A network of public health laboratories needs a benchtop machine that heat-seals film from a roll onto microplates, one at a time, so that samples neither evaporate nor mix in storage. It buys by open tender: plates and film from any supplier must fit, and its own technicians must be able to service the machine with hand tools. Plates are loaded by hand or by a robot arm, which takes them by their short ends, so the machine must present the whole plate outside its housing. Operators set temperature and dwell at the machine or from a host computer. It stands indoors at 15 to 30 °C and is wiped with alcohol. No live part may be within a finger's reach during loading.

| Need | Target or limit |
|---|---|
| Volume | 400 a year |
| Price | at most USD 10,000 |
| Width; height with full roll | at most 250; 650 mm |
| Depth with full roll, plate presented | at most 500 mm |
| Mass without roll | at most 23 kg |
| Plates | ANSI/SLAS footprint 127.76 x 85.48 mm; 96, 384 or 1536 wells; 10 to 45 mm high; up to 0.3 kg |
| Gap from housing to presented plate | at least 25 mm |
| Film roll | 115 mm wide, core bore 76.2 mm, up to 255 mm across and 60 N |
| Sealing | up to 180 °C; 1,200 N nominal |
| Cycle at 2.5 s dwell | at most 10 s |
| Warm-up | at most 5 min |
| Life | 300,000 seals |
| Push of anything moving within reach during loading | at most 75 N |
| Mains | 115 V, 460 W |
| House air | 0.62 MPa, 6 mm tube |
| Host | RS-232, nine-pin |

**Design reasoning**

**Where the force and the watts go**

Three requirements shape this machine: 1,200 N on plates of any height from 10 to 45 mm, 460 W for everything, and a seal every 10 s. I take the power first. A hot plate of 110 x 80.5 x 15.2 mm in aluminium weighs at most 0.36 kg. Heating it by 160 K takes 0.36 x 900 x 160 = 52 kJ, or about 2 minutes at 440 W before losses. So I fit two 220 W cartridges, and 20 W remain for valves, display and controller.

That settles the drives. An electric press giving 1,200 N at 100 mm/s needs 120 W at the screw, which won't fit beside the heaters, and it needs load control to find each plate's top. An air cylinder simply stalls on the plate. At 0.62 MPa a 40 mm bore gives 779 N and a 50 mm bore gives 1,217 N, so it is 50, with 60 mm of stroke. The hot face rests 61.8 mm above the plate's seat, so a 10 mm plate uses 51.8 mm. All four powered axes run on air from one manifold. That saves motors, drives and encoders, which the price aim also asks for.

**Presenting the plate without a rail in the doorway**

Fixed rails would have to stick out of the housing to carry the plate outside. I turn the guide over instead: a 15 mm ball rail, 195 long, travels with the stage through one fixed carriage near the front. With 150 mm of stroke, the plate's rear edge stands about 29 mm clear of the front screw heads; 125 mm would leave 4. If all 1.1 kg of stage and plate sat at the plate's centre, 127.5 mm from the carriage, the moment would be 1.4 N m, which is light work for a carriage of this size.

A magnetically coupled rodless cylinder drives it. Its 10 mm bore gives 49 N, ample for 1.1 kg; a 16 mm bore would give 125 N and break the 75 N limit at the operator's hand. The slider floats in its drive plate, so tube and rail needn't be exactly parallel.

The stage also opens the door. Two acetal noses run along wedges on the door's arms and push it to 77°, and a spring shuts it. That was to save a separate door cylinder with its valve and switches.

The rail must not carry the press. The stage sits on four silicone cushions of 63 N/mm each, with 0.3 mm under it to two aluminium anvils. After 4 x 63 x 0.3 = 75.6 N it lands, and the anvils take the other 1,142 N. Shims set that gap at assembly.

**One cut piece of film under a hot face**

Nip rollers would have to push a curled film end 78 mm over an opening. I prefer a shuttle that carries the film flat on vacuum. Its grooves cover about 2,400 mm²; at 0.6 bar and a friction of 0.3 they hold 43 N against about 10 N of drag. A 16 mm cylinder gives 125 N, and set screws end the stroke at 78 mm. Film runs at z 123, and the shuttle's underside at 114.5 passes 7.5 mm over a 45 mm plate.

For the cut, a shear pair would need a fine gap held on a moving shuttle. A toothed 1 mm knife in O1 steel instead pierces the film over a 2.5 mm slot that goes right through the shuttle, with 0.75 mm on each side and nothing to strike. A sprung bar clamps the film behind the knife first. Its two springs together press with 38 N as the first tooth enters and 64 N at the end, which leaves 131 N of the 20 mm cylinder's 195 N for cutting. At full load the spring wire sees 1.15 x 8 x 32 x 10.8 / (π x 1.2³) = 586 MPa in shear, from 289 at rest.

The hot plate waits 0.8 mm above the film, takes the seal over through 26 suction holes, and the shuttle withdraws. The press then comes down. Shims on top of both rams take up the tolerance of the cylinders' rods.

The face is 110 x 75. Wells reach 53.73 and 35.73 mm from the plate's middle, and nest and pins allow about 0.47 of play. That leaves 0.8 mm of sealed land at the ends and 1.3 at front and rear.

**Keeping 200 °C away from the guides**

I allow the head 200 °C. Four ceramic spacers, 12 mm long, separate the hot plate from a nickel-plated steel carrier. I estimate 0.14 W/K into the carrier and 0.29 W/K out of it, so with 40 °C inside the housing it settles near 40 + 160 x 0.14/0.43 = 92 °C. Its two 12 mm rods run in ball bushes rated for 120 °C, and the left rod floats sideways so that expansion can't pinch them. The vacuum leaves the hot plate by a stainless pipe, an all-metal elbow and a silicone tube. A one-shot cut-out opens the heater circuit at 230 °C.

**A box that closes round the press**

Base, feed deck and a 16 mm bridge span two 8 mm side frames, all in 6061. The bridge carries the press: 1,217 N in the middle of 200 mm is 61 N m, about 19 MPa through the section with the two ram holes. In steel, side frames and base alone would add about 5 kg and break the mass limit.

At 400 a year I pay for no moulds or dies. Structural pieces are milled, sheet covers and brackets are laser-cut and some are bent, most round pieces are turned, and springs are coiled from wire. This asks for flat plates, inside radii that a cutter can reach, and few set-ups. Outer aluminium is anodised and steel covers are painted, for wiping. Display, power supply, valves, rails and cylinders are catalogue units.

The roll lies in open acetal seats and lifts out. Its axle stands at y 165, in front of the rear feet at y 214, so a full roll can't tip the machine back. At the rear a sprung jaw keeps the film from slipping back, and locks open while a new roll is threaded. The touch screen tilts out by 25°.

Two cables follow the press head: mains cores in one silicone sheath and thermocouple leads in another. They stand in free arches 78 and 60 mm wide, clipped at both ends. Covers on the head and a baffle behind the lintel keep fingers from the wiring. With the door open, one channel of its switch blocks the drivers of feed, cutter and press, and the other removes their supply.

Assembly starts on the base with anvils, door arms and stage drive. The rear wall, built aside, follows, then the stage and the left frame. Deck, feed cylinder and the finished bridge are screwed to the left frame, with dowels in the ends of deck and bridge to locate them; the front goes on and the right frame closes the box. Electrics, screen, covers and reel come last. Screws hold nearly everything, and the stage lifts off its two pins for cleaning.

**Check against the brief**

- Volume: met by processes without moulds or dies.
- Price: not costed, which must be done before release. Air drives, catalogue units and the lack of moulds serve it.
- Width, 221 of 250 mm over the screw heads: met. Height, 585 of 650 mm: met. Depth, 419 of 500 mm from noses to roll: met.
- Mass, under 20 of 23 kg: met.
- Plates: footprint (nest 128.5 x 86.2 mm), height and weight met. All well patterns are covered, but 0.8 mm of land is little; seal quality is to be tested.
- Gap to the presented plate, 29 mm against 25: met. For a robot, 65 mm of each short end is free.
- Roll: met, with 75.9 mm hubs, 3.6 mm from a full roll to the cross beam and 30 N of the roll's weight per journal.
- Temperature: heaters and layout allow 200 °C; to be tested. Force: 1,217 N nominal, met; what friction leaves on the plate is to be tested.
- Cycle: stage 2.0 s, feed 1.6, knife 0.4, press 1.0 and dwell 2.5 make 7.5 s. The door's own travel and the valve delays must fit into the 2.5 s left: to be tested.
- Warm-up: about 2 minutes before losses; to be tested.
- Life: to be tested, the clamp springs first.
- Push within reach: missed. The stage pushes with 49 N, but near the end of the door's opening its noses can wedge the door down on a hand with more than 75 N. Before release, the door must get an air cylinder of its own after all, which stays under 75 N, with the stage held back until the door is down. Its bore, place and linkage, its valve and a switch that reports the door down have still to be worked out; the model doesn't have them yet, and its stage still opens the door.
- Mains, about 455 W nominal: not safely met, since the door's valve and about 1 % extra from the heaters would use up the margin. Cartridges may draw 5 % more, so they must come down to 200 W each before release. Air, 6 mm coupling, and host, nine-pin RS-232 socket: met.
- Live parts: covered at every height of the head; to be tested with a test finger.
- Settings: screen and port are there; the software has still to be written. Hand tools: screws suit them; reach to knife and heaters is to be tried. Alcohol: the paint must be chosen to stand it. Climate: the 40 °C assumed inside is to be measured at 30 °C outside.

Some weak spots stay open. The hot face lies 4.7 mm below the doorway's top edge, so a hand reaching in can touch it. Loading needs no hand in there, but a hot-surface sign is glued to the front panel just above the doorway, where it shows with the door open; a guard in front of the hot face has still to be drawn. There is no emergency stop; the rear switch cuts the mains and drops every valve, and a separate toggle valve vents the air. A risk assessment must settle whether one is needed. Thin, flexible plates get no support in the open tray until an insert is drawn. A tilted screen overhangs the presented plate, so a robot needs it stowed. Some low-voltage plugs on the controller are alike: swapping them harms no circuit but gives wrong signals, and can bring the press down on the shuttle. So each socket's name is printed beside it on the board, and again on a sleeve on its plug's lead; the switches' plugs must also be made unlike.

design.py (build123d, millimetres) builds the pieces and their assembly, and ends with product, the parts list, where each made piece names the folder of its shop programs. Its other words: bodies: what moves as one, the first standing still; joins: how the copies of a body hold; joints: a tree, each at 0 in the pose drawn; stops: copies that meet at the end of a range; followers: pushed along until they touch; springs: their two ends; cables: drawn only; order: each copy with the way it comes from, and how far; show: about six seconds of the product at work; carries: the load of its use; yearly: how many are made in a year; spec: the ratings, loads, sizes and flows of such a product; drives: what moves each axis; tools: tool points with their payload. Part 1 of 4:

FILE: design.py
"""Thermal microplate sealer, 115 V, with the small hot plate.

x runs across the machine, y from the front face to the back, z up from the bench. Pieces that occur once have the
machine's origin as their own, so that mating plates share their hole patterns; the others have a datum of their own.
"""
import functools
import math
from collections import namedtuple

from build123d import *


# ---------------------------------------------------------------- housing
WIDTH, DEPTH, HEIGHT = 216, 235, 356
FOOT_D, FOOT_H = 18, 5
FEET = [(x, y) for x in (-83, 83) for y in (20, 214)]
SIDE_T, SHEET, RIM, SEAM = 8, 1.5, 3, 0.2  # side frame, white covers, rim round a side cover, gap round a cover
OUTER = WIDTH / 2
INNER = OUTER - SIDE_T
APEX, KNEE = (105, HEIGHT), (DEPTH, 256)  # ends of the sloped rear corner
SLOPE = math.atan2(APEX[1] - KNEE[1], KNEE[0] - APEX[0])
SIDE_CORNERS = [(0, FOOT_H), (DEPTH, FOOT_H), KNEE, APEX, (0, HEIGHT)]
NOSE_R, SIDE_EDGE_R, LIP_R = 12, 2, 6  # top front corner; edge of a side frame; edges at the gap under the screen
SIDE_WINDOWS = [[(24, 26), (214, 26), (214, 90), (24, 90)], [(36, 112), (214, 112), (214, 172), (36, 172)],
                [(26, 194), (214, 194), (214, 251), (99, 339), (26, 339)]]
VENT_D, VENT_PITCH, VENT_COUNT = 2.4, 5.08, (15, 5)
VENTS = [(70.5, z) for z in (159.5, 211.5, 325)]
FINGER, FINGER_D, FINGER_BORE, FINGER_FLANGE = (18.5, 153), 22.2, 18, 27
SILL_Z, BASE_TOP = 9.5, 18  # the base's edge under the panels; the chamber floor
FRONT_T, FRONT_TOP = 8, 190
REAR_Y = 224  # inner face of the rear frame and of the slot bar
PANEL_X = 94  # screws of the white panels
TOP_Z, TOP_FRONT, TOP_STEP, TOP_BEND_R, TOP_HEM_Z = HEIGHT - SHEET, 20.5, 16.5, 6, 130  # top cover; its step under the slope
TOP_SLOPE_Z = APEX[1] - TOP_STEP / math.cos(SLOPE)
TOP_LINE = [(TOP_FRONT, TOP_Z), (APEX[0] - (TOP_Z - TOP_SLOPE_Z) / math.tan(SLOPE), TOP_Z),
            (DEPTH, TOP_SLOPE_Z - (DEPTH - APEX[0]) * math.tan(SLOPE)), (DEPTH, TOP_HEM_Z)]
TOP_BAR_Y, TOP_BAR_W, TOP_BAR_T = 50, 18, 12
GUARD_X, GUARD_Y, GUARD_Z = 91, 25.5, (173, FRONT_TOP - 1, 310)  # its flange's edge, its floor, its top
BAFFLE_X, BAFFLE_Y, BAFFLE_Z = (33, 69.5), 31, (129, 151)  # closes the chamber's roof on each side of the head cover

# ---------------------------------------------------------------- door
DOOR_Z, DOOR_W, DOOR_H, DOOR_FACE, DOOR_SEAT, DOOR_BEVEL = 79.5, 140, 102.6, 0.5, 4, 3
SURROUND, SURROUND_R, DOORWAY = (151, 113), 9, (136, 98)
SIGN, SIGN_Z, SIGN_T = 25, 150, 0.2  # hot-surface sign over the doorway: side of its triangle, its middle, its thickness
HINGE, HINGE_PIN, DOOR_OPEN = (13, 15), 4, 86  # the stage opens it 77 degrees; pushed on by hand, it lies nearly flat, just clear of the bench
ARM_X, ARM_T, NECK_IN, NECK_OUT = 54, 6, 18.5, 25
WEDGE_ROOT, WEDGE_TIP = (23, 37), (15, 124)
DOOR_SCREW_Z = (DOOR_Z - 33, DOOR_Z + 33)
HINGE_BLOCK_X, HINGE_BLOCK_W = 65, 14
SPRING_X, SPRING_POST = 45.5, (100, 23.5)  # door spring
SPRING_PIN = (HINGE[0] + 19.7, HINGE[1] + 9.2)
DOOR_SWITCH, DOOR_SWITCH_Z, SWITCH_GAP = (24, 5), BAFFLE_Z[0] + SHEET, 3  # its face lies on the baffle, 3 over the magnet's: it is on at 5, off at 10
MAGNET, MAGNET_SPACER_L, MAGNET_PITCH = (8, 6, 24), 3, 10  # screwed to the left arm, clear of the stage's nose
MAGNET_X = ARM_T / 2 - ARM_X + MAGNET_SPACER_L + MAGNET[0] / 2
MAGNET_Y, MAGNET_Z = FRONT_T + SHEET + DOOR_SWITCH[1] / 2, DOOR_SWITCH_Z - SWITCH_GAP

# ---------------------------------------------------------------- stage
PLATE_Y, STAGE_STROKE = 75, 150  # middle of the microplate under the press
NEST = (128.5, 86.2)  # for the ANSI/SLAS 1 footprint, 127.76 x 85.48
STAGE_W, STAGE_L, STAGE_Z, DECK_Z, TAB_Z = 133, 92, 53, 62, 74
TAB_X, SIDE_TAB_L, TAB_LEAD, TAB_R, STAGE_CORNER_R = (32, 56), 21, 1.5, 2, 3
STAGE_TRAY, STAGE_FLOOR, STAGE_HOLE = (116.4, 76.4), DECK_Z - 4, (-25, PLATE_Y)
STAGE_PINS = [(-35, PLATE_Y), (35, PLATE_Y)]
STAGE_FRONT = PLATE_Y - STAGE_L / 2
RAIL_Z = 45  # seat of the travelling rail
NOSE_X, NOSE_Y, NOSE_Z, NOSE_W = 49, (24, 62), 41, 9
SHIM_T, RAM_SHIM_T = 0.5, 1.5  # as drawn; each shim is picked at assembly to give its gap
CUSHION_D, CUSHION_T, CUSHION_PROUD = 8, 3, 0.6  # the stage rides on four cushions of 63 N/mm each
CUSHIONS = [(x, PLATE_Y + y) for x in (-30, 30) for y in (-32, 32)]
SUPPORT_TOP = STAGE_Z - CUSHION_PROUD
ANVIL_GAP = 0.3  # 75 N sink the stage onto the anvils, which take all the rest of the press's force past the rail
ANVIL_X, ANVIL_SIZE = 65, (12, 64, STAGE_Z - ANVIL_GAP - SHIM_T - BASE_TOP)
Rail = namedtuple("Rail", "length width height pitch holes sink top gap carriage_w carriage_l grid deep")
STAGE_RAIL, STAGE_RAIL_Y, CARRIAGE_Y = Rail(195, 15, 10, 40, 5, 4.5, 16, 4, 32, 42.1, (25, 20), 4), 127.5, 52.5
PEDESTAL_TOP = RAIL_Z - STAGE_RAIL.top
PEDESTAL_L, PEDESTAL_SUNK, PEDESTAL_LIP = 30, 1, (6, 1.5)  # a pocket in the base and a lip square the carriage
TUBE_X, TUBE_Z, SLIDER, SLIDER_L, HEAD, HEAD_L = -35, 32.5, 25, 38, 16, 12.5  # rodless cylinder, 10 bore
PLUG_PANEL_T = 2
TUBE_REAR = REAR_Y - PLUG_PANEL_T
TUBE_FRONT = TUBE_REAR - STAGE_STROKE - SLIDER_L - 2 * HEAD_L
SLIDER_Y = TUBE_REAR - HEAD_L - SLIDER_L / 2
DRIVE_PLATE_T, SLIDER_FLOAT = 5, (1, 0.5)  # the slider floats this far each way across, and up or down
STAGE_SWITCH_Y, STAGE_SWITCH_H = (83, 214), 15
WALL_X, WALL_Y, WALL_FRONT, WALL_Z, WALL_FLANGE_Y, WALL_FLANGE_X = 72, 129, 9, (22.5, 96), (46, 108), 90
WALL_WINDOW, EYE, EYE_WINDOW = (-60, 41, 57), (56, 72.5), (28, 17)  # back wall: from x, to x, up to z; left wall

# ---------------------------------------------------------------- film feed, cutter and press: inside
# The film is cut while the shuttle is out and holds the seal under the hot plate. At home the shuttle's nose is 2 behind the cut.
FILM_Z, FEED, CUT_Y = 123, 78, 115
DECK = (97, 105)  # the plate that carries the feed rails
DECK_REAR, RAIL_GROOVE, RAIL_PLAY = 166, 0.5, (0.04, 0.6)  # the right groove is the datum; the left rail is lined up by the shuttle
FEED_RAIL, FEED_RAIL_X, FEED_RAIL_Y, FEED_CARRIAGE_Y = Rail(120, 9, 6.5, 20, 6, 3.5, 10, 2, 20, 28.9, (15, 10), 3), 84, 75, 112
FEED_RAIL_Z = DECK[1] - RAIL_GROOVE
SHUTTLE_Z = FEED_RAIL_Z + FEED_RAIL.top
SHUTTLE_X, SHUTTLE_ARM_X, SHUTTLE_ARM_Y, SHUTTLE_NOSE, SHUTTLE_REAR = 62, (70, 96), (97, 150), CUT_Y + 2, 214
TAIL_X, TAIL_Y = 66, (180, 184)  # the shuttle widens round the knife's slot
REST, REST_Y, REST_GAP = (110, 10), 134, 0.1  # takes the hold-down's force off the shuttle's carriages
VACUUM_X, VACUUM_Y, VACUUM_D, VACUUM_LID, LID_Z = range(-51, 52, 6), (132, 156, 180), 1.5, (117, 60), (SHUTTLE_Z + 0.2, SHUTTLE_Z + 1.2)
GROOVE_Y, GROOVE_W, GROOVE_DEPTH = (120, 186), 2, 0.5  # 2400 mm2 of grooves grip with 43 N, to within 4 of the film's end; roll and gripper drag with 10 N
CARD_RAMP, CARD_ANGLE = 9, 30  # lifts the loading card onto the shuttle
FILM_WAY, FENCE_Y, FENCE_H = 116, (140, 188), 1.2  # film 115 wide runs between two pins at the slot, then between the shuttle's fences
EDGE_PIN, EDGE_PIN_L = 3, 10
BLADE_X, BLADE_T, BLADE_Z, BLADE_RAKE, BLADE_BEVEL = 60, 1, FILM_Z + 3.5, 2, 25  # a toothed knife, flat toward the seal
BLADE_TEETH, BLADE_TOOTH_H = 15, 3
BLADE_SLOT, BLADE_SLOT_Y = 2.5, CUT_Y + FEED + BLADE_T / 2  # right through the shuttle: the knife has 0.75 of room on each side, and no floor to strike
SLOT_RAMP, SLOT_RAMP_TIP = 2, 0.25  # on the slot's front edge: it lifts the film's end as the shuttle goes home
Bore = namedtuple("Bore", "bore stroke side length pitch thread rod rod_thread deep shoulder port port_at")
PRESS = Bore(50, 60, 65.5, 105, 46.5, 8, 16, 10, 16, 8, 9.73, 8.2)  # compact cylinders to ISO 21287; ports G1/8 and M5
CUTTER = Bore(20, 10, 35.5, 47, 22, 5, 10, 6, 12, 6, 5, 6)
FEEDER = Bore(16, 82, 29, 117, 18, 4, 8, 4, 10, 4.5, 5, 6)
FEEDER_X, FEEDER_Z, FEEDER_Y = -78, 143, REAR_Y - FEEDER.length
FEEDER_SPARE = (FEEDER.stroke - FEED) / 2  # stop screws end the feed this far from each end of the cylinder
LUG_T = 12
LUG_Y = FEEDER_Y - FEEDER.shoulder - FEEDER_SPARE
STOP_Y, STOP_L, OUT_STOP_Z = (156, DECK_REAR), 20, 130  # two screws on the deck set home; one in the lug meets the front frame, and centres the slot on the knife
BRIDGE, BRIDGE_Y = (172, 188), (40, 156)
CUTTER_Y, BLADE_BAR, BLADE_BAR_REAR = 128, (147, 161), 138
HOLD_Y, HOLD_X, HOLD_Z, HOLD_SPRING_D, HOLD_SEAT_Z = 124, 28, (FILM_Z + 1.8, 131), 12, 156
HOLD_W, HOLD_FRONT, HOLD_HEEL, HOLD_LEAD, PAD_T = 112, CUT_Y + BLADE_T + 1, (128, 134), 4, 1  # the shuttle's fences pass beside it; its heel leads the card under
HOLD_TRAVEL = CUTTER.stroke - (HOLD_Z[0] - FILM_Z)
Guide = namedtuple("Guide", "d length thread x y sleeve sleeve_l flange flange_t circle screw")
PRESS_GUIDE = Guide(12, 100, 5, 60, PLATE_Y, 21, 30, 42, 6, 32, 4)
CUTTER_GUIDE = Guide(8, 45, 4, 48, CUTTER_Y, 15, 24, 32, 5, 24, 3)
GUIDE_SEAT, ROD_FLOAT, ROD_SHOULDER = 2, 0.5, 8  # the left press rod floats along x, so that heat and pitch error can't pinch the bushes
# Hand-over: the shuttle's ejector blows off, 12 l/min, and floats the film up, while the hot plate draws as much out of the gap over it.
# Each gives least across the whole gap: 22 and 31 mN, on a seal that weighs 9. The ram's shim sets the gap; it is picked on the bench, from bridge to carrier.
# A like shim on the cutter's ram sets the knife's height. Each takes up the 1.4 by which a cylinder's rod may stand long or short.
PICK_GAP = 0.8
# The flat face is centred on the plate. ANSI/SLAS 4 wells reach 35.73 from its middle, and it has 0.46 of play: 1.3 of land are left at front and rear.
HOT_FACE, HOT_Z, HOT_STEP, HOT_LEAD = (110, 75), (FILM_Z + PICK_GAP, 139), (4.5, 3.2), 1  # the step clears a plate's raised rim
HOT_FRONT, HOT_REAR, HOT_LID_REAR = PLATE_Y - HOT_FACE[1] / 2 - HOT_STEP[0], PLATE_Y + HOT_FACE[1] / 2 + HOT_LEAD, 110
HEATER_X, HEATER_Z, HEATER_D, HEATER_L = 27, 132, 8, 70
PROBE_X, PROBE_Z, PROBE_D, PROBE_L = 17, 131.5, 3, 25
# Each suction hole lies 1.5 each way off the middle of a well of 96: over an open well, not a rim, on ANSI/SLAS 4 plates of 96, 384 and 1536.
SUCTION_X, SUCTION_Y, SUCTION_RUNG_Y, SUCTION_D = (12, 21, 33, 39), (PLATE_Y - 33, PLATE_Y + 21), range(PLATE_Y - 24, PLATE_Y + 13, 9), 1
SUCTION_HOLES = [(s * x, y) for s in (1, -1) for x, y in [*[(x, y) for x in SUCTION_X for y in SUCTION_Y], *[(SUCTION_X[0], y) for y in SUCTION_RUNG_Y]]]
SUCTION_PORT, SUCTION_TURN = (36, SUCTION_Y[0]), -15
GASKET_W, GASKET_T, GASKET_BED, HOT_LID = 7, 1, 0.8, (HOT_Z[1], HOT_Z[1] + 3)  # the lid seats on metal, with its gasket squeezed 20 %
SPACER_D, SPACER_L, SPACERS = 8, 12, [(x, PLATE_Y + y) for x in (-47, 47) for y in (-25, 25)]  # ceramic, between hot plate and carrier
CUT_OUT, CUT_OUT_WINDOW, CUT_OUT_SEAT, CUT_OUT_Z = (41, 74.5), (19, 34), (16, 17), HOT_Z[1] - 2  # sunk, so that its tabs stay 4.5 under its cover
CARRIER, CARRIER_X, CARRIER_REAR = (148, 160), 69, 106
KEEPER_X, KEEPER_T, KEEPER_Z, LEAD_L, LOCK_WASHER_T = 31.5, 1, 133.6, 2, 1.2
POLE_PITCH, TERMINAL_T = 10, 12
POLES = {name: (k - 1.5) * POLE_PITCH for k, name in enumerate(("N", "PE", "L", "heaters"))}  # x of the terminal block's poles
HEAD_COVER_Y, HEAD_COVER_Z, HEAD_COVER_WALL = 15, (127.5, 173, 186), 1.5  # its front; its underside, its ceiling and its top
LOOP_Y, LOOP_Z = 29.5, (180.5, 214, 249)  # face that the clips of the head's cable loops sit on; moving clip, fixed clip, foot of the arch
MAINS_LOOP_X, PROBE_LOOP_X = (POLES["PE"], -83), (20, 80)  # moving leg, fixed leg
SHEATH_D, SHEATH_PAST = 5.5, 5.5  # the silicone sheaths of both loops, which their clips squeeze by 0.5; how far they run on past a clip
HOOD_X, HOOD_Y, HOOD_Z = 30.5, (LOOP_Y + 0.2, 39, 48), (165, 175)  # cut-out cover: its front, the back of its tower and of its foot; top of duct and tower
HOOD_WALL, HOOD_DUCT_X, HOOD_FLANK_X = 1.5, 10, 18  # left side of its duct; its flank beside the ram

# ---------------------------------------------------------------- rear face
GRIP_TRAVEL, JAW_Y, JAW_X, STRIP_T = 4, (218, REAR_Y - 0.1), 63, 1.5
JAW_TOP, JAW_UNDER = FILM_Z - STRIP_T, 113  # its underside is below the film slot's ledge, and can't catch on it
TONGUE_X, TONGUE_Z, GRIP_SPRING_X, GRIP_SPRING_Y, GRIP_SPRING_Z = 11, 76, 6, 221, 57
SCOOP = [(65, FILM_Z + 5), (65, 114), (27, 114), (15, 100)]  # one half of the dish under the film slot
SCOOP_DEPTH, SCOOP_BLEND, SCOOP_EDGE_R = 6, 3, 2
FILM_SLOT = [(61, FILM_Z + 5, 0), (61, FILM_Z - GRIP_TRAVEL, 3.2), (27, FILM_Z - GRIP_TRAVEL, 1), (25, 115.6, 3.2), (18.4, 113.6, 5), (10.3, SCOOP[-1][1], 5.3)]  # and the red button's way
RED_BUTTON, THUMB_Z = [(24, JAW_TOP), (24, 120), (18, 118), (10, 104.5)], 112.5
RED_EDGE_R, THUMB, THUMB_DEPTH, THUMB_BLEND = 1, (10, 10.5), 2.7, 1.5  # the thumb's hollow: between centres, across
BUTTON_Z, BUTTON_D, BUTTON_SEAT, BUTTON_STEM, BUTTON_TRAVEL = 89.5, 18, 229, 5, (-0.5, 2.5)
COLLAR_D, COLLAR_FLANGE, COLLAR_L = 9, 12, 4
HOUSING_X, HOUSING_Y, HOUSING_Z, HOUSING_FLOOR = 20, 199, (52, 101), 202
SLOT_BAR_LIP = (217, FILM_Z + 4.5)
EDGE_PINS = [(s * (FILM_WAY + EDGE_PIN) / 2, GRIP_SPRING_Y) for s in (1, -1)]
REAR_PANEL = [(INNER - SEAM, SILL_Z + SEAM, 0), (INNER - SEAM, 111, 0), (28, 111, 8), (9, 77, 12), (-8, 77, 12), (-13, 88, 4.5),
              (-23.5, 88, 5), (-23.5, SILL_Z + SEAM, 0)]
RECESS = (-26.5, 106.5)  # corner of the opening over the connection panel
GAUGE, AIR_SWITCH, AIR_INLET, BLANK, EARTH_POST = (-46.5, 91), (-80, 98.8), (-38, 69), (-55.5, 69.5), (-52.5, 45.5)
MAINS_INLET, MAINS_CUT, SERIAL, SERIAL_CUT, SERIAL_PITCH = (-80, 63), (27.5, 52), (-80, 27.5), (20, 11.4), 25  # IEC 60320 C14; DE-9
PANEL_THREAD, PANEL_NUT_T, JACK_HOLE = 10, 3, 3.1  # M10 x 1
TOOTHED_T, RING_T, RING_L, BARREL_D = {4: 0.5, 5: 0.6}, 0.8, 12, 3.2  # DIN 6797 washers by thread; DIN 46234 ring terminals
BULKHEAD_L, AIR_VALVE_L, EARTH_STUD_L, MAINS_L, SERIAL_L = 8, 20, 12, 24, 10  # behind the panel's outer face
BOOT_GRIP, BOOT_L, BOOT_WALL, BOOT_STRETCH = 14, 35, 1.2, 0.75  # over the inlet's tabs and their receptacles

# ---------------------------------------------------------------- screen
PIVOT, PIVOT_PIN, TILT = (NOSE_R, HEIGHT - NOSE_R), 6, 25
SCREEN_X, SCREEN_BOTTOM, SCREEN_T = INNER - 0.3, FRONT_TOP + 1, 2 * NOSE_R
WINDOW_Z, WINDOW, BEZEL, BEZEL_R = 271.5, (113, 85), (124, 96), 8.5
DISPLAY, DISPLAY_Y, DISPLAY_BOARD = (144, 104), (7, 15), (168, 112)
DISPLAY_GAP, FOAM_T, FOAM_WINDOW = 1, 1.5, (120, 92)  # only foam touches the glass, outside its active 115.2 x 86.4
CHEEK_T, CHEEK_FRONT, CHEEK_TOP, CHEEK_R = 3, 4, 328, 153.5
TRACK_R, NOTCH_R, TOOTH_Y, TOOTH_W, NOTCH_PLAY = 151.5, 148.5, 15, 5, 0.6  # latch track of the right cheek
BOLT_X, BOLT_Y, BOLT_Z, BOLT_TRAVEL, BOLT_GUIDES = (92, INNER - 0.2), (9, 30), (113, 128, 186), 3.3, [(23, 135), (19, 175)]
BOLT_SPRING, BOLT_SPRING_Z = (95.9, 13.2), (102, 127)
BOLT_POCKET = (FINGER[0], FINGER[1] + 3)  # a fingertip pushes its lower edge down the whole travel before it meets the ring
KICK_X, KICK_Z, KICK = -60, 335, 2.2  # a spring plunger, pressed in this far, throws the freed screen out by 14
PLUNGER_D, PLUNGER_L, PLUNGER_PIN, PLUNGER_STROKE = 6, 20, 2.7, 2.5

# ---------------------------------------------------------------- roll holder
AXLE, SUPPORT_T, HEAD_R, LEG, SUPPORT_BAR, LEG_FOOT_Y = (165, 457), 16, 25, 9.5, 16, 227
SUPPORT_X = INNER - SUPPORT_T
SEAT_T, SEAT_CIRCLE, SEAT_SLOT, SEAT_FLARE = 12, 16, 10.5, (8, 23)  # the slot widens from this height by this angle, to 20
HUB_X, HUB_D, HUB_T, CORE_D, CORE_T = 58, 102, 13, 75.9, 6  # for film 115 wide on a core of 76.2
HUB_POCKET = (26, 45, 10)  # inner radius, outer radius, depth
SLEEVE_D, SLEEVE_L, SLEEVE_FIT, JOURNAL_D, JOURNAL_L, AXLE_D, AXLE_L, AXLE_THREAD = 14, 21, 12, 7.9, 10.2, 10, 90, 16.5  # the hubs close to 111, where 3 of each journal still bears
BEAM_D, BEAM_Z = 19, 324

# ---------------------------------------------------------------- air and electrics: inside
SHELF, SHELF_X, SHELF_Y = (BRIDGE[1], BRIDGE[1] + 3), (-92, 62), (147, 233)
SUPPLY_AT, SUPPLY_GRID, RELAY_AT, RELAY_PITCH = (10, 189), (74, 62), (-68, 189), 47.6
MANIFOLD_X, MANIFOLD_Y, MANIFOLD_H, STATION_Y, STATION_PITCH, OUTLET_X = (48, 98), (148, 222), 20, 159, 10.5, (74, 82, 92)
REGULATOR, VALVE_H, BARB_Z, BARB_L = (20, 156), 30, 7.5, 6
ELBOW, BANJO, G_PITCH = (5, 7, 11, 3), (9.73, 14, 15, 4.5), 0.907  # M5 and G1/8: thread, across, height, barb
HOT_ELBOW, HOT_BARB_Z = (5, 8, 11, 3), 4
CLINCH_HOLE = 5.4  # for an M4 clinch nut
CLIP_D, CLIP_T, CLIP_W, CLIP_EYE = 5, 1.2, 10, 10.5  # P-clip: bundle, band, width, from the bundle to the screw
LOOP_PLANE = LOOP_Y + CLIP_T + CLIP_D / 2
TRAY_Z, TRAY_T, STANDOFF_L = BRIDGE[1] + PRESS.length, 2, 10
BOARD, BOARD_T, BOARD_Y, BOARD_Z = (150, 80), 1.6, 72, TRAY_Z + STANDOFF_L
BOARD_HOLES = [(x, y) for x in (-70, 70) for y in (-35, 35)]
BOARD_PLUGS = {"supply": (-69, 24, 2), "relay": (-69, 15, 2), "serial": (-69, 4.5, 3), "plate": (-69, -7.5, 3), "door": (-69, -21, 4),
               "valves": (69, 12.5, 13), "stage in": (69, -11.5, 3), "stage out": (69, -23.5, 3),
               "feed out": (-61.5, 35, 2), "feed home": (-52, 35, 2), "press": (-42, 35, 2), "cutter": (-32, 35, 2),
               "probe 1": (-44, -35, 2), "probe 2": (-24, -35, 2), "display": (20, -35, 4)}  # x, y, poles
# JST sockets, keyed by series and poles: a lead fits no socket that has a supply on another pin, or another voltage, than its own.
# Each socket's name is printed beside it on the board, and again on a sleeve on its plug's lead.
PLUG_SERIES = {**dict.fromkeys(BOARD_PLUGS, "XH"), "supply": "VH", "relay": "PH", "serial": "PH", "display": "PH"}
PLUG_PITCH = {"PH": 2, "XH": 2.5, "VH": 3.96}

# ---------------------------------------------------------------- drawing aids
UP, DOWN, LEFT, RIGHT, FRONT, BACK = (0, 0, 1), (0, 0, -1), (-1, 0, 0), (1, 0, 0), (0, -1, 0), (0, 1, 0)
ON, UNDER = (Align.CENTER, Align.CENTER, Align.MIN), (Align.CENTER, Align.CENTER, Align.MAX)
CUT = Mode.SUBTRACT


def outline(corners, radius=0):
    """A polygon; a corner is (u, v), or (u, v, radius) if it has a radius of its own."""
    if sum(a[0] * b[1] - b[0] * a[1] for a, b in zip(corners, [*corners[1:], corners[0]])) < 0:
        corners = corners[::-1]
    with BuildSketch(mode=Mode.PRIVATE) as sketch:
        Polygon(*[c[:2] for c in corners], align=None)
        for c in corners:
            if r := c[2] if len(c) > 2 else radius:
                fillet(sketch.vertices().sort_by_distance((*c[:2], 0))[0], r)
    return sketch.sketch


def span(u, v, radius=0):
    """A rectangle between limits."""
    return outline([(u[0], v[0]), (u[1], v[0]), (u[1], v[1]), (u[0], v[1])], radius)


def about(middle, size):
    return middle - size / 2, middle + size / 2


def patch(centre, size, radius=0, grow=0):
    """A rectangle about its centre, grown all round."""
    return span(about(centre[0], size[0] + 2 * grow), about(centre[1], size[1] + 2 * grow), radius and radius + grow)


def discs(d, *centres):
    with BuildSketch(mode=Mode.PRIVATE) as sketch:
        with Locations(*centres):
            Circle(d / 2)
    return sketch.sketch


def slot(a, b, width):
    with BuildSketch(mode=Mode.PRIVATE) as sketch:
        SlotCenterPoint(((a[0] + b[0]) / 2, (a[1] + b[1]) / 2), b, width)
    return sketch.sketch


def symmetric(half):
    """The corners of an outline, from those of its right half."""
    return [*half, *[(-c[0], *c[1:]) for c in reversed(half)]]


def inset(corners, by):
    """The corners of a convex, anticlockwise polygon whose sides are moved in."""
    points, moved = [Vector(*c) for c in corners], []
    for a, b, c in zip([points[-1], *points], points, [*points[1:], points[0]]):
        n, m = (Vector(UP).cross(e).normalized() for e in (b - a, c - b))
        moved.append(tuple(b + (n + m) * (by / (1 + n.dot(m))))[:2])
    return moved


def polar(centre, radius, degrees):
    return centre[0] + radius * math.cos(math.radians(degrees)), centre[1] + radius * math.sin(math.radians(degrees))


def prism(axis, sketch, limits, mode=Mode.ADD):
    """Extrudes a sketch between two limits; it is drawn in (y, z) for X, in (x, z) for Y, in (x, y) for Z."""
    low, high = sorted(limits)
    plane, way = {"X": (Plane.YZ.offset(low), RIGHT), "Y": (Plane.XZ.offset(-low), BACK), "Z": (Plane.XY.offset(low), UP)}[axis]
    extrude(plane * sketch, amount=high - low, dir=way, mode=mode)


def spin(profile, mode=Mode.ADD):
    """Revolves corners (radius, z) about z."""
    revolve(Plane.XZ * outline(profile), Axis.Z, mode=mode)


def hexagon(across_flats, limits, mode=Mode.ADD):
    prism("Z", outline([polar((0, 0), across_flats / math.sqrt(3), 60 * k) for k in range(6)]), limits, mode)


def facing(way, points):
    """Places whose z points this way."""
    return [Location(Plane(p, x_dir=BACK if way in (LEFT, RIGHT) else RIGHT, z_dir=way)) for p in points]


def port(point, way):
    return facing(way, [point])[0]


def sides(x, points):
    """Places that look outward on the right and on the left, at (y, z)."""
    return facing(RIGHT, [(x, *p) for p in points]) + facing(LEFT, [(-x, *p) for p in points])


def drill(places, d, depth):
    with Locations(*places):
        Cylinder(d / 2, depth, align=UNDER, mode=CUT)


def lead_in(places, d, size=0.5):
    with Locations(*places):
        Cone(d / 2, d / 2 + size, size, align=UNDER, mode=CUT)


def edges_at(part, axis, value):
    return part.edges().filter_by(lambda e: all(abs((e @ t).dot(axis.direction) - value) < 1e-4 for t in (0, 0.5, 1)))


# ---------------------------------------------------------------- screws and their holes
PITCH = {3: 0.5, 4: 0.7, 5: 0.8, 6: 1, 8: 1.25, 10: 1.5}
CLEARANCE = {3: 3.4, 4: 4.5, 5: 5.5, 6: 6.6, 8: 9, 10: 11}  # ISO 273, medium
COUNTERBORE = {3: 6, 4: 7.5, 5: 10, 8: 14}
STANDARD = {"Pan": "ISO7045", "Cap": "ISO4762", "Sunk": "ISO10642", "Button": "ISO7380", "Set": "ISO4026"}
SUNK_HEAD = 2.24  # times the thread
SHOULDERS = {4: (3, 5, 7, 3), 5: (4, 7, 9, 4), 6: (5, 9.5, 10, 4.5)}  # shoulder screws: thread and its length, head and its height
HEADS = {"Pan": {3: (5.6, 2.4)}, "Cap": {3: (5.5, 3), 4: (7, 4), 5: (8.5, 5), 8: (13, 8)}, "Sunk": {d: (SUNK_HEAD * d, 0) for d in PITCH},
         "Button": {3: (5.7, 1.65), 4: (7.6, 2.2), 5: (9.5, 2.75), 8: (14, 4.4)}, "Set": {}}  # diameter, height


class Screws:
    """Like screws that do one job. seats: where their heads bear, in the piece's coordinates; copies: where that piece stands.

    Those in moving bodies, cylinders and guides are set with medium threadlocker; on the hot plate and at earth points, washers lock them.
    """
    fitted = {}

    def __init__(self, head, d, length, seats, copies=(Location(),)):
        self.head, self.d, self.length, self.seats = head, d, length, seats
        self.places = [copy * seat for copy in copies for seat in seats]
        self.piece = f"{head} screw M{d}x{length}"
        sets = Screws.fitted.setdefault(self.piece, [])
        first = sum(len(s.places) for s in sets) + 1
        self.names = [f"{self.piece}-{first + k}" for k in range(len(self.places))]
        sets.append(self)


def clear_for(*sets, own=False, recess=False):
    """Clearance holes, with their countersinks, and with counterbores if the heads are recessed."""
    for s in sets:
        with Locations(*(s.seats if own else s.places)):
            Cylinder(CLEARANCE[s.d] / 2, s.length, align=UNDER, mode=CUT)
            if s.head == "Sunk":
                Cone(s.d / 2, s.d * SUNK_HEAD / 2, s.d * (SUNK_HEAD - 1) / 2, align=UNDER, mode=CUT)
            if recess:
                Cylinder(COUNTERBORE[s.d] / 2, 12, align=ON, mode=CUT)


def tap(places, d, depth):
    """Threads of this depth, in holes drilled two pitches deeper."""
    drill(places, d, depth)
    drill(places, round(d - PITCH[d], 1), depth + 2 * PITCH[d])


def tap_for(*sets, own=False):
    for s in sets:
        tap(s.seats if own else s.places, s.d, s.length + 2 * PITCH[s.d])


def grid(centre, size, z):
    return [(x, y, z) for x in about(centre[0], size[0]) for y in about(centre[1], size[1])]


def rail_holes(rail, middle=0):
    return [middle + (k - (rail.holes - 1) / 2) * rail.pitch for k in range(rail.holes)]


def on_slope(along, under):
    """A point (y, z) down the sloped corner from its apex, and square under it."""
    return APEX[0] + along * math.cos(SLOPE) - under * math.sin(SLOPE), APEX[1] - along * math.sin(SLOPE) - under * math.cos(SLOPE)


def leg_top(foot, side):
    """Where a leg's outer edge from this foot touches the round head of a roll support."""
    away = math.atan2(foot[1] - AXLE[1], foot[0] - AXLE[0])
    return polar(AXLE, HEAD_R, math.degrees(away + side * math.acos(HEAD_R / math.dist(foot, AXLE))))


LEG_RUN = (LEG_FOOT_Y - APEX[0]) / math.cos(SLOPE)
LEG_FOOT = on_slope(LEG_RUN, 0)
LEG_TOPS = leg_top(LEG_FOOT, 1), leg_top(APEX, -1)
LEG_LEAN = math.atan2(LEG_FOOT[0] - LEG_TOPS[0][0], LEG_TOPS[0][1] - LEG_FOOT[1])
BEAM = (LEG_FOOT[0] - (BEAM_Z - LEG_FOOT[1]) * math.tan(LEG_LEAN) - LEG / 2 / math.cos(LEG_LEAN), BEAM_Z)

# where the copies stand
SUPPORTS = [Pos(SUPPORT_X, 0, 0), Pos(-INNER, 0, 0)]
SEATS, HUBS = ([Location(Plane((s * x, *AXLE), x_dir=(0, s, 0), z_dir=(s, 0, 0))) for s in (1, -1)] for x in (SUPPORT_X - SEAT_T, HUB_X))
ARMS = [Pos(s * ARM_X, 0, 0) for s in (1, -1)]
HINGE_BLOCKS = [Pos(s * HINGE_BLOCK_X, 0, 0) for s in (1, -1)]
NOSES = [Pos(s * (NOSE_X + NOSE_W / 2), 0, 0) for s in (1, -1)]
ANVILS = [Pos(s * ANVIL_X, PLATE_Y, BASE_TOP + SHIM_T) for s in (-1, 1)]
STOPS = [Pos(s * FEED_RAIL_X, 0, 0) for s in (1, -1)]
STAGE_SWITCHES = [Pos(0, y, BASE_TOP) for y in STAGE_SWITCH_Y]
PRESS_BUSHES, CUTTER_BUSHES = ([Pos(s * g.x, g.y, BRIDGE[0]) for s in (1, -1)] for g in (PRESS_GUIDE, CUTTER_GUIDE))
PRESS_AT, CUTTER_AT = Pos(0, PLATE_Y, BRIDGE[1]), Pos(0, CUTTER_Y, BRIDGE[1])
FEEDER_AT = Location(Plane((FEEDER_X, FEEDER_Y, FEEDER_Z), x_dir=UP, z_dir=BACK))
PIVOT_PINS = sides(OUTER - SHEET, [PIVOT])
TURNED = Rot(0, 0, 180)
CLIPS = {"press loop": Pos(MAINS_LOOP_X[1], 62, BRIDGE[1]) * TURNED,
         **{name: port((s * INNER, y, 182), (-s, 0, 0)) for name, s, y in (("mains", -1, 196), ("left sensors", -1, 168), ("valves", 1, 168), ("right sensors", 1, 196))}}
HEAD_CLIPS = {name: port((x[0], LOOP_Y, LOOP_Z[0]), BACK) * TURNED for name, x in (("head mains", MAINS_LOOP_X), ("head probes", PROBE_LOOP_X))}
GUARD_CLIPS = {"guard mains": port((MAINS_LOOP_X[1], LOOP_Y, LOOP_Z[1]), BACK), "guard probes": port((PROBE_LOOP_X[1], LOOP_Y, LOOP_Z[1]), BACK) * TURNED}
ALL_CLIPS = {**CLIPS, **HEAD_CLIPS, **GUARD_CLIPS}
CLIP_POST_D, CLIP_POST_L = 7.1, LOOP_Y - GUARD_Y  # M4 clinch standoffs in the guard
CLIP_POSTS = [clip * Pos(CLIP_EYE, 0, -CLIP_POST_L) for clip in GUARD_CLIPS.values()]
DOWEL_D, DECK_DOWEL_D, DOWEL_L, DOWEL_PROUD = 6, 4, 16, 6
PRESS_FIT, PIN_FIT, SLIP_FIT, DOWEL_SLOT = 0.03, 0.02, 0.05, 1  # a pin's hole is reamed PIN_FIT under size to press, SLIP_FIT over to slip; a slot's travel
# The dowels are pressed into the plates' ends, and slip into the side frames. The left frame locates each plate by a hole and a slot along y;
# the right frame is located so on the base, and holds only the height of deck and bridge
Dowel = namedtuple("Dowel", "plate d side y z slotted")
DOWELS = [Dowel(plate, d, side, y, z, slotted) for plate, d, z, holes, slots in (
    ("Base", DOWEL_D, 13, [(-1, 85), (1, 85)], [(-1, 145), (1, 145)]),
    ("Bridge", DOWEL_D, 180, [(-1, 122)], [(-1, 74), (1, 74)]),
    ("Deck", DECK_DOWEL_D, 101, [(-1, 115)], [(-1, 55), (1, 115)])) for slotted, places in ((False, holes), (True, slots)) for side, y in places]


def dowel_at(dowel, x):
    return port((dowel.side * x, dowel.y, dowel.z), (dowel.side, 0, 0))


FRAME_DOWELS, DECK_DOWELS = ([dowel_at(dowel, INNER + DOWEL_PROUD) for dowel in DOWELS if dowel.d == d] for d in (DOWEL_D, DECK_DOWEL_D))

# screws that show
SIDE_COVER_SCREWS = Screws("Pan", 3, 6, sides(OUTER, [(11, 335), *[(y, z) for y in (11, 226) for z in (26, 129, 232)]]))
FRONT_PANEL_SCREWS = Screws("Pan", 3, 6, facing(FRONT, [(x, 0, z) for x in (-PANEL_X, PANEL_X) for z in (16, 143)]))
SCREEN_PANEL_SCREWS = Screws("Pan", 3, 6, facing(FRONT, [(x, 0, z) for x in (-PANEL_X, PANEL_X) for z in (204, 338)]))
REAR_PANEL_SCREWS = Screws("Pan", 3, 6, facing(BACK, [(x, DEPTH, z) for x, z in ((PANEL_X, 15.5), (PANEL_X, 104.5), (-17.5, 15.5), (-17.5, 82.5))]))
TOP_SCREWS = Screws("Pan", 3, 6, facing(UP, [(x, TOP_BAR_Y, TOP_Z) for x in (-90, 90)]))
HEM_SCREWS = Screws("Pan", 3, 6, facing(BACK, [(x, DEPTH, 136.5) for x in (-PANEL_X, PANEL_X)]))
DOOR_SCREWS = Screws("Button", 3, 10, facing(FRONT, [(0, DOOR_FACE, z) for z in DOOR_SCREW_Z]), ARMS)
SUPPORT_HOLES = [on_slope(along, SUPPORT_BAR / 2) for along in (14, LEG_RUN - 14)]
SUPPORT_SCREWS = Screws("Button", 5, 22, sides(-SUPPORT_X, SUPPORT_HOLES))
SEAT_SCREWS = Screws("Cap", 4, 16, facing(DOWN, [(*polar((0, 0), SEAT_CIRCLE, a), 4.5) for a in (30, 150, 270)]), SEATS)
BEAM_SCREWS = Screws("Button", 4, 16, sides(OUTER, [BEAM]))
CHEEK_SCREWS = Screws("Sunk", 3, 8, sides(SCREEN_X, [(14, 212), (16, 272)]))

# screws of the frame
FRAME_SEAT = INNER + 2.3
BASE_SCREWS = Screws("Cap", 4, 12, sides(FRAME_SEAT, [(55, 12), (115, 12), (190, 12)]))
DECK_SCREWS = Screws("Cap", 4, 12, sides(FRAME_SEAT, [(35, 101), (145, 101)]))
BRIDGE_SCREWS = Screws("Cap", 4, 12, sides(FRAME_SEAT, [(50, 180), (98, 180), (146, 180)]))
TOP_BAR_SCREWS = Screws("Cap", 4, 12, sides(FRAME_SEAT, [(y, 347) for y in about(TOP_BAR_Y, 9)]))
SLOT_BAR_SCREWS = Screws("Cap", 4, 12, sides(FRAME_SEAT, [(228, FEEDER_Z), (228, 178)]))
REAR_FRAME_SCREWS = Screws("Cap", 4, 12, sides(FRAME_SEAT, [(228, 115)]) + facing(RIGHT, [(FRAME_SEAT, 228, 55)]))
FRONT_SILL_SCREWS = Screws("Sunk", 3, 10, facing(DOWN, [(x, 4.75, FOOT_H) for x in (-80, -25, 25, 80)]))
REAR_SILL_SCREWS = Screws("Sunk", 3, 10, facing(DOWN, [(x, 229, FOOT_H) for x in (-6, 60)]))
FRONT_FRAME_SCREWS = Screws("Sunk", 3, 12, facing(FRONT, [(x, SHEET, 101) for x in (-80, 80)]))
FOOT_SCREWS = Screws("Button", 3, 8, facing(DOWN, [(*p, 3) for p in FEET]))
WALL_SCREWS = Screws("Button", 4, 8, facing(UP, [(x, y, BASE_TOP + SHEET) for x in (-83, 83) for y in (66, 98)]))
PLUG_PANEL_SCREWS = Screws("Pan", 3, 6, facing(FRONT, [(-23.5, TUBE_REAR, 22), (-23.5, TUBE_REAR, 56), (-23.5, TUBE_REAR, 96), (-75, TUBE_REAR, 115)]))
GUARD_SCREWS = Screws("Pan", 3, 6, facing(BACK, [(x, FRONT_T + SHEET, GUARD_Z[0] + 6) for x in (-80, 0, 80)]))
BAFFLE_SCREWS = Screws("Pan", 3, 6, facing(BACK, [(x, FRONT_T + SHEET, DOOR_SWITCH_Z + 11) for x in (-20, 20, 60)]))

# screws of stage and door
HINGE_SCREWS = Screws("Sunk", 3, 10, facing(DOWN, [(x, 21.5, FOOT_H) for x in (-3.5, 3.5)]), HINGE_BLOCKS)
ANVIL_SCREWS = Screws("Cap", 4, 16, facing(DOWN, [(0, y, FOOT_H + 4.5 - BASE_TOP - SHIM_T) for y in (-16, 16)]), ANVILS)
PEDESTAL_SCREWS = Screws("Cap", 3, 20, facing(DOWN, grid((0, CARRIAGE_Y), STAGE_RAIL.grid, PEDESTAL_TOP - 16.7)))
POST = (TUBE_X, TUBE_FRONT + 6)
POST_SCREW = Screws("Cap", 4, 16, facing(DOWN, [(*POST, 13.5)]))
RAIL_SEAT_Z = RAIL_Z - STAGE_RAIL.height + STAGE_RAIL.sink
RAIL_SCREWS = Screws("Cap", 3, 10, facing(DOWN, [(0, y, RAIL_SEAT_Z) for y in rail_holes(STAGE_RAIL, STAGE_RAIL_Y)[:2]]))
RAIL_TAIL_SCREWS = Screws("Cap", 3, 10, facing(DOWN, [(0, y, RAIL_SEAT_Z) for y in rail_holes(STAGE_RAIL, STAGE_RAIL_Y)[3:]]))
NOSE_HOLES = [(40, 47.5), (54, 47.5)]
NOSE_SCREWS = Screws("Cap", 3, 12, sides(NOSE_X + NOSE_W - 3.2, NOSE_HOLES))
SWITCH_SCREWS = Screws("Cap", 3, 16, facing(UP, [(x, 0, STAGE_SWITCH_H - 4) for x in (-10.5, 10.5)]), STAGE_SWITCHES)
EYE_SCREWS = Screws("Button", 3, 6, facing(RIGHT, [(-WALL_X, y, EYE[1]) for y in about(EYE[0], 38)]))
DOOR_SWITCH_SCREWS = Screws("Button", 3, 8, facing(BACK, [(x, FRONT_T + SHEET + 2, DOOR_SWITCH_Z + 11) for x in about(MAGNET_X, 16)]))
MAGNET_HOLES = [(MAGNET_Y, z) for z in about(DOOR_SCREW_Z[1], MAGNET_PITCH)]
MAGNET_SCREWS = Screws("Cap", 3, 16, facing(RIGHT, [(MAGNET_X + MAGNET[0] / 2, *at) for at in MAGNET_HOLES]))

# screws of feed, cutter and press
FEED_RAIL_SCREWS = Screws("Cap", 3, 10, facing(UP, [(x, y, FEED_RAIL_Z + FEED_RAIL.height - FEED_RAIL.sink) for x in (-FEED_RAIL_X, FEED_RAIL_X)
                                                   for y in rail_holes(FEED_RAIL, FEED_RAIL_Y)]))
SHUTTLE_SCREWS = Screws("Cap", 3, 6, facing(UP, [p for x in (-FEED_RAIL_X, FEED_RAIL_X) for p in grid((x, FEED_CARRIAGE_Y), FEED_RAIL.grid, SHUTTLE_Z + 3.5)]))
LUG_TOP = FEEDER_Z + 6
LUG_SCREWS = Screws("Cap", 3, 30, facing(UP, [(x, LUG_Y - LUG_T / 2 - 1.5, LUG_TOP - 3.2) for x in (-86, -92.5)]))
FEED_SHOULDER, FEED_SCREW_AT = 8, port((FEEDER_X, LUG_Y, FEEDER_Z), FRONT)  # the rod floats 0.5 each way in its lug
FEEDER_SCREWS = Screws("Cap", 4, 12, facing(BACK, [(x, REAR_Y + 5, z) for x in about(FEEDER_X, FEEDER.pitch) for z in about(FEEDER_Z, FEEDER.pitch)]))
STOP_SCREWS = Screws("Cap", 3, 25, facing(UP, [(x, sum(STOP_Y) / 2, FILM_Z + 1) for x in (-6, 6)]), STOPS)
FEED_STOPS = Screws("Set", 4, STOP_L, facing(BACK, [(0, SHUTTLE_ARM_Y[1] + STOP_L, SHUTTLE_Z + 4)]), STOPS)

OUT_STOP = Screws("Set", 4, STOP_L, facing(BACK, [(FEEDER_X, FRONT_T + FEED + STOP_L, OUT_STOP_Z)]))
REST_SCREWS = Screws("Cap", 3, 12, facing(UP, [(x, REST_Y, SHUTTLE_Z - 4) for x in (-35, 35)]))
PRESS_SCREWS = Screws("Cap", 8, 20, facing(DOWN, grid((0, PLATE_Y), (PRESS.pitch, PRESS.pitch), BRIDGE[0] + 8.5)))
CUTTER_SCREWS = Screws("Cap", 5, 16, facing(DOWN, grid((0, CUTTER_Y), (CUTTER.pitch, CUTTER.pitch), BRIDGE[0] + 8.5)))
PRESS_BUSH_SCREWS, CUTTER_BUSH_SCREWS = (
    Screws("Cap", g.screw, 10, facing(DOWN, [(*polar((0, 0), g.circle / 2, 45 + 90 * k), -1.9) for k in range(4)]), bushes)
    for g, bushes in ((PRESS_GUIDE, PRESS_BUSHES), (CUTTER_GUIDE, CUTTER_BUSHES)))
PRESS_ROD_SCREW = Screws("Sunk", PRESS_GUIDE.thread, 20, facing(DOWN, [(PRESS_GUIDE.x, PRESS_GUIDE.y, CARRIER[0])]))
FLOAT_SCREW_AT = port((-PRESS_GUIDE.x, PRESS_GUIDE.y, CARRIER[1] - GUIDE_SEAT), DOWN)
CUTTER_ROD_SCREWS = Screws("Sunk", CUTTER_GUIDE.thread, 20, facing(DOWN, [(s * CUTTER_GUIDE.x, CUTTER_Y, BLADE_BAR[0]) for s in (1, -1)]))
PRESS_RAM_SCREW = Screws("Sunk", PRESS.rod_thread, 45, facing(DOWN, [(0, PLATE_Y, CARRIER[0])]))
CUTTER_RAM_SCREW = Screws("Sunk", CUTTER.rod_thread, 45, facing(DOWN, [(0, CUTTER_Y, BLADE_BAR[0])]))
BLADE_SCREWS = Screws("Button", 3, 8, facing(FRONT, [(x, CUT_Y, sum(BLADE_BAR) / 2) for x in (-55, -15, 15, 55)]))
STACK_SCREWS = Screws("Cap", 4, 25, facing(UP, [(*at, CARRIER[1] - 5.5 + LOCK_WASHER_T) for at in SPACERS]))
HOT_LID_SCREWS = Screws("Button", 3, 8, facing(UP, [(0, 78, HOT_LID[1]), *[(x, y, HOT_LID[1]) for x in (-34, 0, 34) for y in (51, 105)]]))
KEEPER_SCREWS = Screws("Button", 3, 6, facing(FRONT, [(x, HOT_FRONT - KEEPER_T, KEEPER_Z) for x in (-8, 8)]))
CUT_OUT_SCREWS = Screws("Pan", 3, 6, facing(UP, [(CUT_OUT[0], y, CUT_OUT_Z + 1) for y in about(CUT_OUT[1], 24)]))
TERMINAL_SCREWS = Screws("Cap", 3, 12, facing(FRONT, [(x, HOT_FRONT - 6, sum(CARRIER) / 2) for x in (-POLE_PITCH, POLE_PITCH)]))
HEAD_COVER_SCREWS = Screws("Cap", 3, 20, facing(FRONT, [(x, HEAD_COVER_Y + 3.5, sum(CARRIER) / 2) for x in (-26, 26)]))
HOOD_SCREWS = Screws("Button", 3, 10, facing(UP, [(x, y, HOOD_Z[0]) for x, y in ((-15, 43.5), (24, 87))]))

# screws of gripper, screen and electrics
RED_SCREWS = Screws("Sunk", 3, 10, facing(FRONT, [(x, JAW_Y[0], THUMB_Z) for x in (-6, 6)]))
HOUSING_SCREWS = Screws("Cap", 3, 25, facing(FRONT, [(x, REAR_Y - 20, z) for x in (-15.5, 15.5) for z in (60, 92)]))
COLLAR_SCREW = Screws("Button", 3, 10, facing(FRONT, [(0, JAW_Y[0] - COLLAR_L, BUTTON_Z)]))
DISPLAY_SCREWS = Screws("Pan", 3, 6, facing(BACK, [(x, DISPLAY_Y[1] + BOARD_T, z) for x in (-79, 79) for z in about(WINDOW_Z, 100)]))
KICK_TOP = TOP_Z - SHEET - TOP_BAR_T
KICK_SCREWS = Screws("Cap", 3, 16, facing(DOWN, [(x, TOP_BAR_Y, KICK_TOP - 8.5) for x in about(KICK_X, 15)]))
SHELF_SCREWS = Screws("Button", 4, 8, facing(UP, [(x, y, SHELF[1]) for x in (-84, -50) for y in (152, 228)]))
SUPPLY_SCREWS = Screws("Sunk", 3, 6, facing(DOWN, grid(SUPPLY_AT, SUPPLY_GRID, SHELF[0])))
RELAY_SCREWS = Screws("Button", 4, 8, facing(UP, [(RELAY_AT[0], y, SHELF[1] + 3) for y in about(RELAY_AT[1], RELAY_PITCH)]))
TRAY_SCREWS = Screws("Button", 8, 12, facing(UP, grid((0, PLATE_Y), (PRESS.pitch, PRESS.pitch), TRAY_Z + TRAY_T)[::3]))
BOARD_SCREWS = Screws("Pan", 3, 6, facing(UP, [(x, BOARD_Y + y, BOARD_Z + BOARD_T) for x, y in BOARD_HOLES]))
MANIFOLD_SCREWS = Screws("Cap", 3, 25, facing(UP, [(72, y, BASE_TOP + MANIFOLD_H) for y in (MANIFOLD_Y[0] + 4, MANIFOLD_Y[1] - 4)]))
CLIP_SCREWS, HEAD_CLIP_SCREWS, GUARD_CLIP_SCREWS = (Screws("Button", 4, length, [Pos(CLIP_EYE, 0, 2 * CLIP_T)], clips.values())
                                                    for length, clips in ((8, CLIPS), (8, HEAD_CLIPS), (6, GUARD_CLIPS)))
FRAME_EARTH, PLATE_EARTH = Pos(MAINS_LOOP_X[1], 112, BRIDGE[1]), port((0, HOT_FRONT - KEEPER_T, KEEPER_Z), FRONT)
FRAME_EARTH_SCREW, PLATE_EARTH_SCREW = (Screws("Button", 4, length, [at * Pos(0, 0, TOOTHED_T[4] + rings * RING_T)])
                                        for at, rings, length in ((FRAME_EARTH, 3, 10), (PLATE_EARTH, 1, 8)))
REGULATOR_SCREWS = Screws("Cap", 3, 16, facing(DOWN, [(x, REGULATOR[1], FOOT_H + 3.5) for x in about(REGULATOR[0], 16)]))


# ---------------------------------------------------------------- holes, ports and terminals of the bought units
def through(screws, thickness):
    """Where these screws enter the unit behind a plate."""
    return [place * Pos(0, 0, -thickness) for place in screws.places]


SLIDER_HOLES, EYE_HOLES = facing(UP, grid((TUBE_X, SLIDER_Y), (16, 30), RAIL_Z)), through(EYE_SCREWS, SHEET)
REGULATOR_HOLES = through(REGULATOR_SCREWS, BASE_TOP - FOOT_H - 3.5)
SUPPLY_HOLES = facing(DOWN, grid((0, 0), SUPPLY_GRID, 0))
TUBE_FOOT = port((*POST, TUBE_Z - HEAD / 2), DOWN)
TUBE_PORTS = [Location(Plane((TUBE_X + HEAD / 2, y, TUBE_Z), x_dir=way, z_dir=RIGHT)) for y, way in ((TUBE_FRONT + 6, BACK), (TUBE_REAR - 6, FRONT))]
REGULATOR_PORTS = [port((REGULATOR[0], REGULATOR[1] + 10, BASE_TOP + 19), BACK), port((REGULATOR[0] + 11, REGULATOR[1], BASE_TOP + 10), RIGHT)]
MANIFOLD_PORTS = {"supply": port((MANIFOLD_X[0], REGULATOR[1], BASE_TOP + 10), LEFT), "gauge": port((MANIFOLD_X[0], 211, BASE_TOP + 14), LEFT),
                  "stage in": port((MANIFOLD_X[0], 174, BASE_TOP + 5), LEFT), "stage out": port((MANIFOLD_X[0], 182, BASE_TOP + 5), LEFT),
                  **{name: port((OUTLET_X[side], STATION_Y + station * STATION_PITCH, BASE_TOP + MANIFOLD_H), UP) for name, station, side in (
                      ("shuttle", 0, 0), ("hot plate", 2, 2), ("press up", 3, 1), ("press down", 3, 2), ("cutter up", 4, 1), ("cutter down", 4, 2),
                      ("feed back", 5, 1), ("feed out", 5, 2))}}
LEVER = Pos(0, 0, 3) * Rot(0, -30, 0)
AIR_VALVE_PORTS = facing(DOWN, [(x, 0, -AIR_VALVE_L) for x in (4.5, -4.5)])
MAINS_TABS = {name: port((*at, -MAINS_L - 8), DOWN) for name, at in (("L", (-7, 0)), ("N", (7, 0)), ("PE", (0, 18)))}
SUPPLY_TERMINALS = {name: port((-42, 9.5 * (k - 2), 16), UP) for k, name in enumerate(("+", "-", "PE", "N", "L"))}
RELAY_TERMINALS = {name: port((x, y, 23), UP) for name, x, y in (("in", 12.7, 22), ("out", -12.7, 22), ("+", 12.7, -22), ("-", -12.7, -22))}
CUT_OUT_TABS = facing(FRONT, [(x, -3.15, 21) for x in (-4.5, 4.5)])  # for flag receptacles
DISPLAY_PLUG = (55, 23, 318)


# ---------------------------------------------------------------- where the bought units and the springs stand
HERE = Location()
STAGE_RAIL_AT, STAGE_CARRIAGE_AT = (Pos(0, y, RAIL_Z) * Rot(0, 180, 0) for y in (STAGE_RAIL_Y, CARRIAGE_Y))
FEED_RAILS, FEED_CARRIAGES = ([Pos(x, y, FEED_RAIL_Z) for x in (FEED_RAIL_X, -FEED_RAIL_X)] for y in (FEED_RAIL_Y, FEED_CARRIAGE_Y))
PRESS_RODS, CUTTER_RODS = ([Pos(s * g.x, g.y, top - GUIDE_SEAT) for s in (1, -1)] for g, top in ((PRESS_GUIDE, CARRIER[1]), (CUTTER_GUIDE, BLADE_BAR[1])))
DOOR_BUSHES, HINGE_PINS = sides(ARM_X + ARM_T / 2, [HINGE]), sides(ARM_X - ARM_T / 2 + 0.5, [HINGE])
ANCHORS = [port((ARM_X - ARM_T / 2, *SPRING_PIN), LEFT), Pos(SPRING_X, SPRING_POST[0], BASE_TOP)]
DOOR_SPRING_AT = port((SPRING_X, *SPRING_PIN), (0, SPRING_POST[0] - SPRING_PIN[0], SPRING_POST[1] - SPRING_PIN[1])) * Pos(0, 0, 2)
GAUGE_AT, AIR_SWITCH_AT, AIR_INLET_AT, BLANK_AT, EARTH_AT, MAINS_AT, SERIAL_AT, TUBE_STUD_AT = facing(
    BACK, [(x, REAR_Y, z) for x, z in (GAUGE, AIR_SWITCH, AIR_INLET, BLANK, EARTH_POST, MAINS_INLET, SERIAL, (TUBE_X, TUBE_Z))])
BEHIND_PANEL = Pos(0, 0, -PLUG_PANEL_T) * Rot(180, 0, 0)
PANEL_NUTS = [GAUGE_AT * BEHIND_PANEL, AIR_INLET_AT * BEHIND_PANEL, AIR_SWITCH_AT, TUBE_STUD_AT]
JACKS = [SERIAL_AT * Pos(x, 0, 0) for x in about(0, SERIAL_PITCH)]
POST_NUT_T = 2.7
POST_RINGS = {name: EARTH_AT * BEHIND_PANEL * Pos(0, 0, TOOTHED_T[5] + k * (RING_T + POST_NUT_T)) * Rot(0, 0, turn)  # each under a nut of its own
              for k, (name, turn) in enumerate((("inlet", 180), ("bridge", 145)))}
RINGS = {**{name: FRAME_EARTH * Pos(0, 0, TOOTHED_T[4] + k * RING_T) * Rot(0, 0, turn) for k, (name, turn) in enumerate((("post", 30), ("supply", -30), ("press loop", 180)))},
         "hot plate": PLATE_EARTH * Pos(0, 0, TOOTHED_T[4]) * Rot(0, 0, 22)}
PLUNGER_AT = port((KICK_X, SCREEN_T + PLUNGER_STROKE - KICK, KICK_Z), FRONT)
STACK_WASHERS, RELAY_NUTS = through(STACK_SCREWS, LOCK_WASHER_T), facing(DOWN, [(RELAY_AT[0], y, SHELF[0]) for y in about(RELAY_AT[1], RELAY_PITCH)])
STOP_NUTS = facing(BACK, [*[(s * FEED_RAIL_X, STOP_Y[1], SHUTTLE_Z + 4) for s in (1, -1)], (FEEDER_X, LUG_Y, OUT_STOP_Z)])
MAGNET_SPACERS = through(MAGNET_SCREWS, MAGNET[0] + MAGNET_SPACER_L)
SHUTTLE_PORT = Location(Plane((SHUTTLE_X, 172, SHUTTLE_Z + 4), x_dir=BACK, z_dir=RIGHT))
SUPPLY_PLACE, RELAY_PLACE, CUT_OUT_AT = Pos(*SUPPLY_AT, SHELF[1]), Pos(*RELAY_AT, SHELF[1]), Pos(*CUT_OUT, CUT_OUT_Z)
HOT_ELBOW_AT = Pos(*SUCTION_PORT, CARRIER[1]) * Rot(0, 0, SUCTION_TURN)


def cylinder_ports(c, turns=(0, 0)):
    """The port at the rod's end, then the one at the far end; turns: of the elbows in them."""
    return [port((c.side / 2, 0, z), RIGHT) * Rot(0, 0, turn) for z, turn in zip((c.port_at, c.length - c.port_at), turns)]


ELBOWS = {"stage out": TUBE_PORTS[1], "stage in": TUBE_PORTS[0], "shuttle": SHUTTLE_PORT,
          **dict(zip(("feed back", "feed out"), [FEEDER_AT * p for p in cylinder_ports(FEEDER, (90, 0))])),
          **dict(zip(("cutter up", "cutter down"), [CUTTER_AT * p for p in cylinder_ports(CUTTER, (90, 0))]))}
BANJOS = dict(zip(("press up", "press down"), [PRESS_AT * p for p in cylinder_ports(PRESS, (90, 0))]))


# ================================================================ housing
def side_outline(inside=0, least=4):
    radii = (4, 4, 12, 10, NOSE_R)
    return outline([(*c, max(r - inside, least)) for c, r in zip(inset(SIDE_CORNERS, inside), radii)])
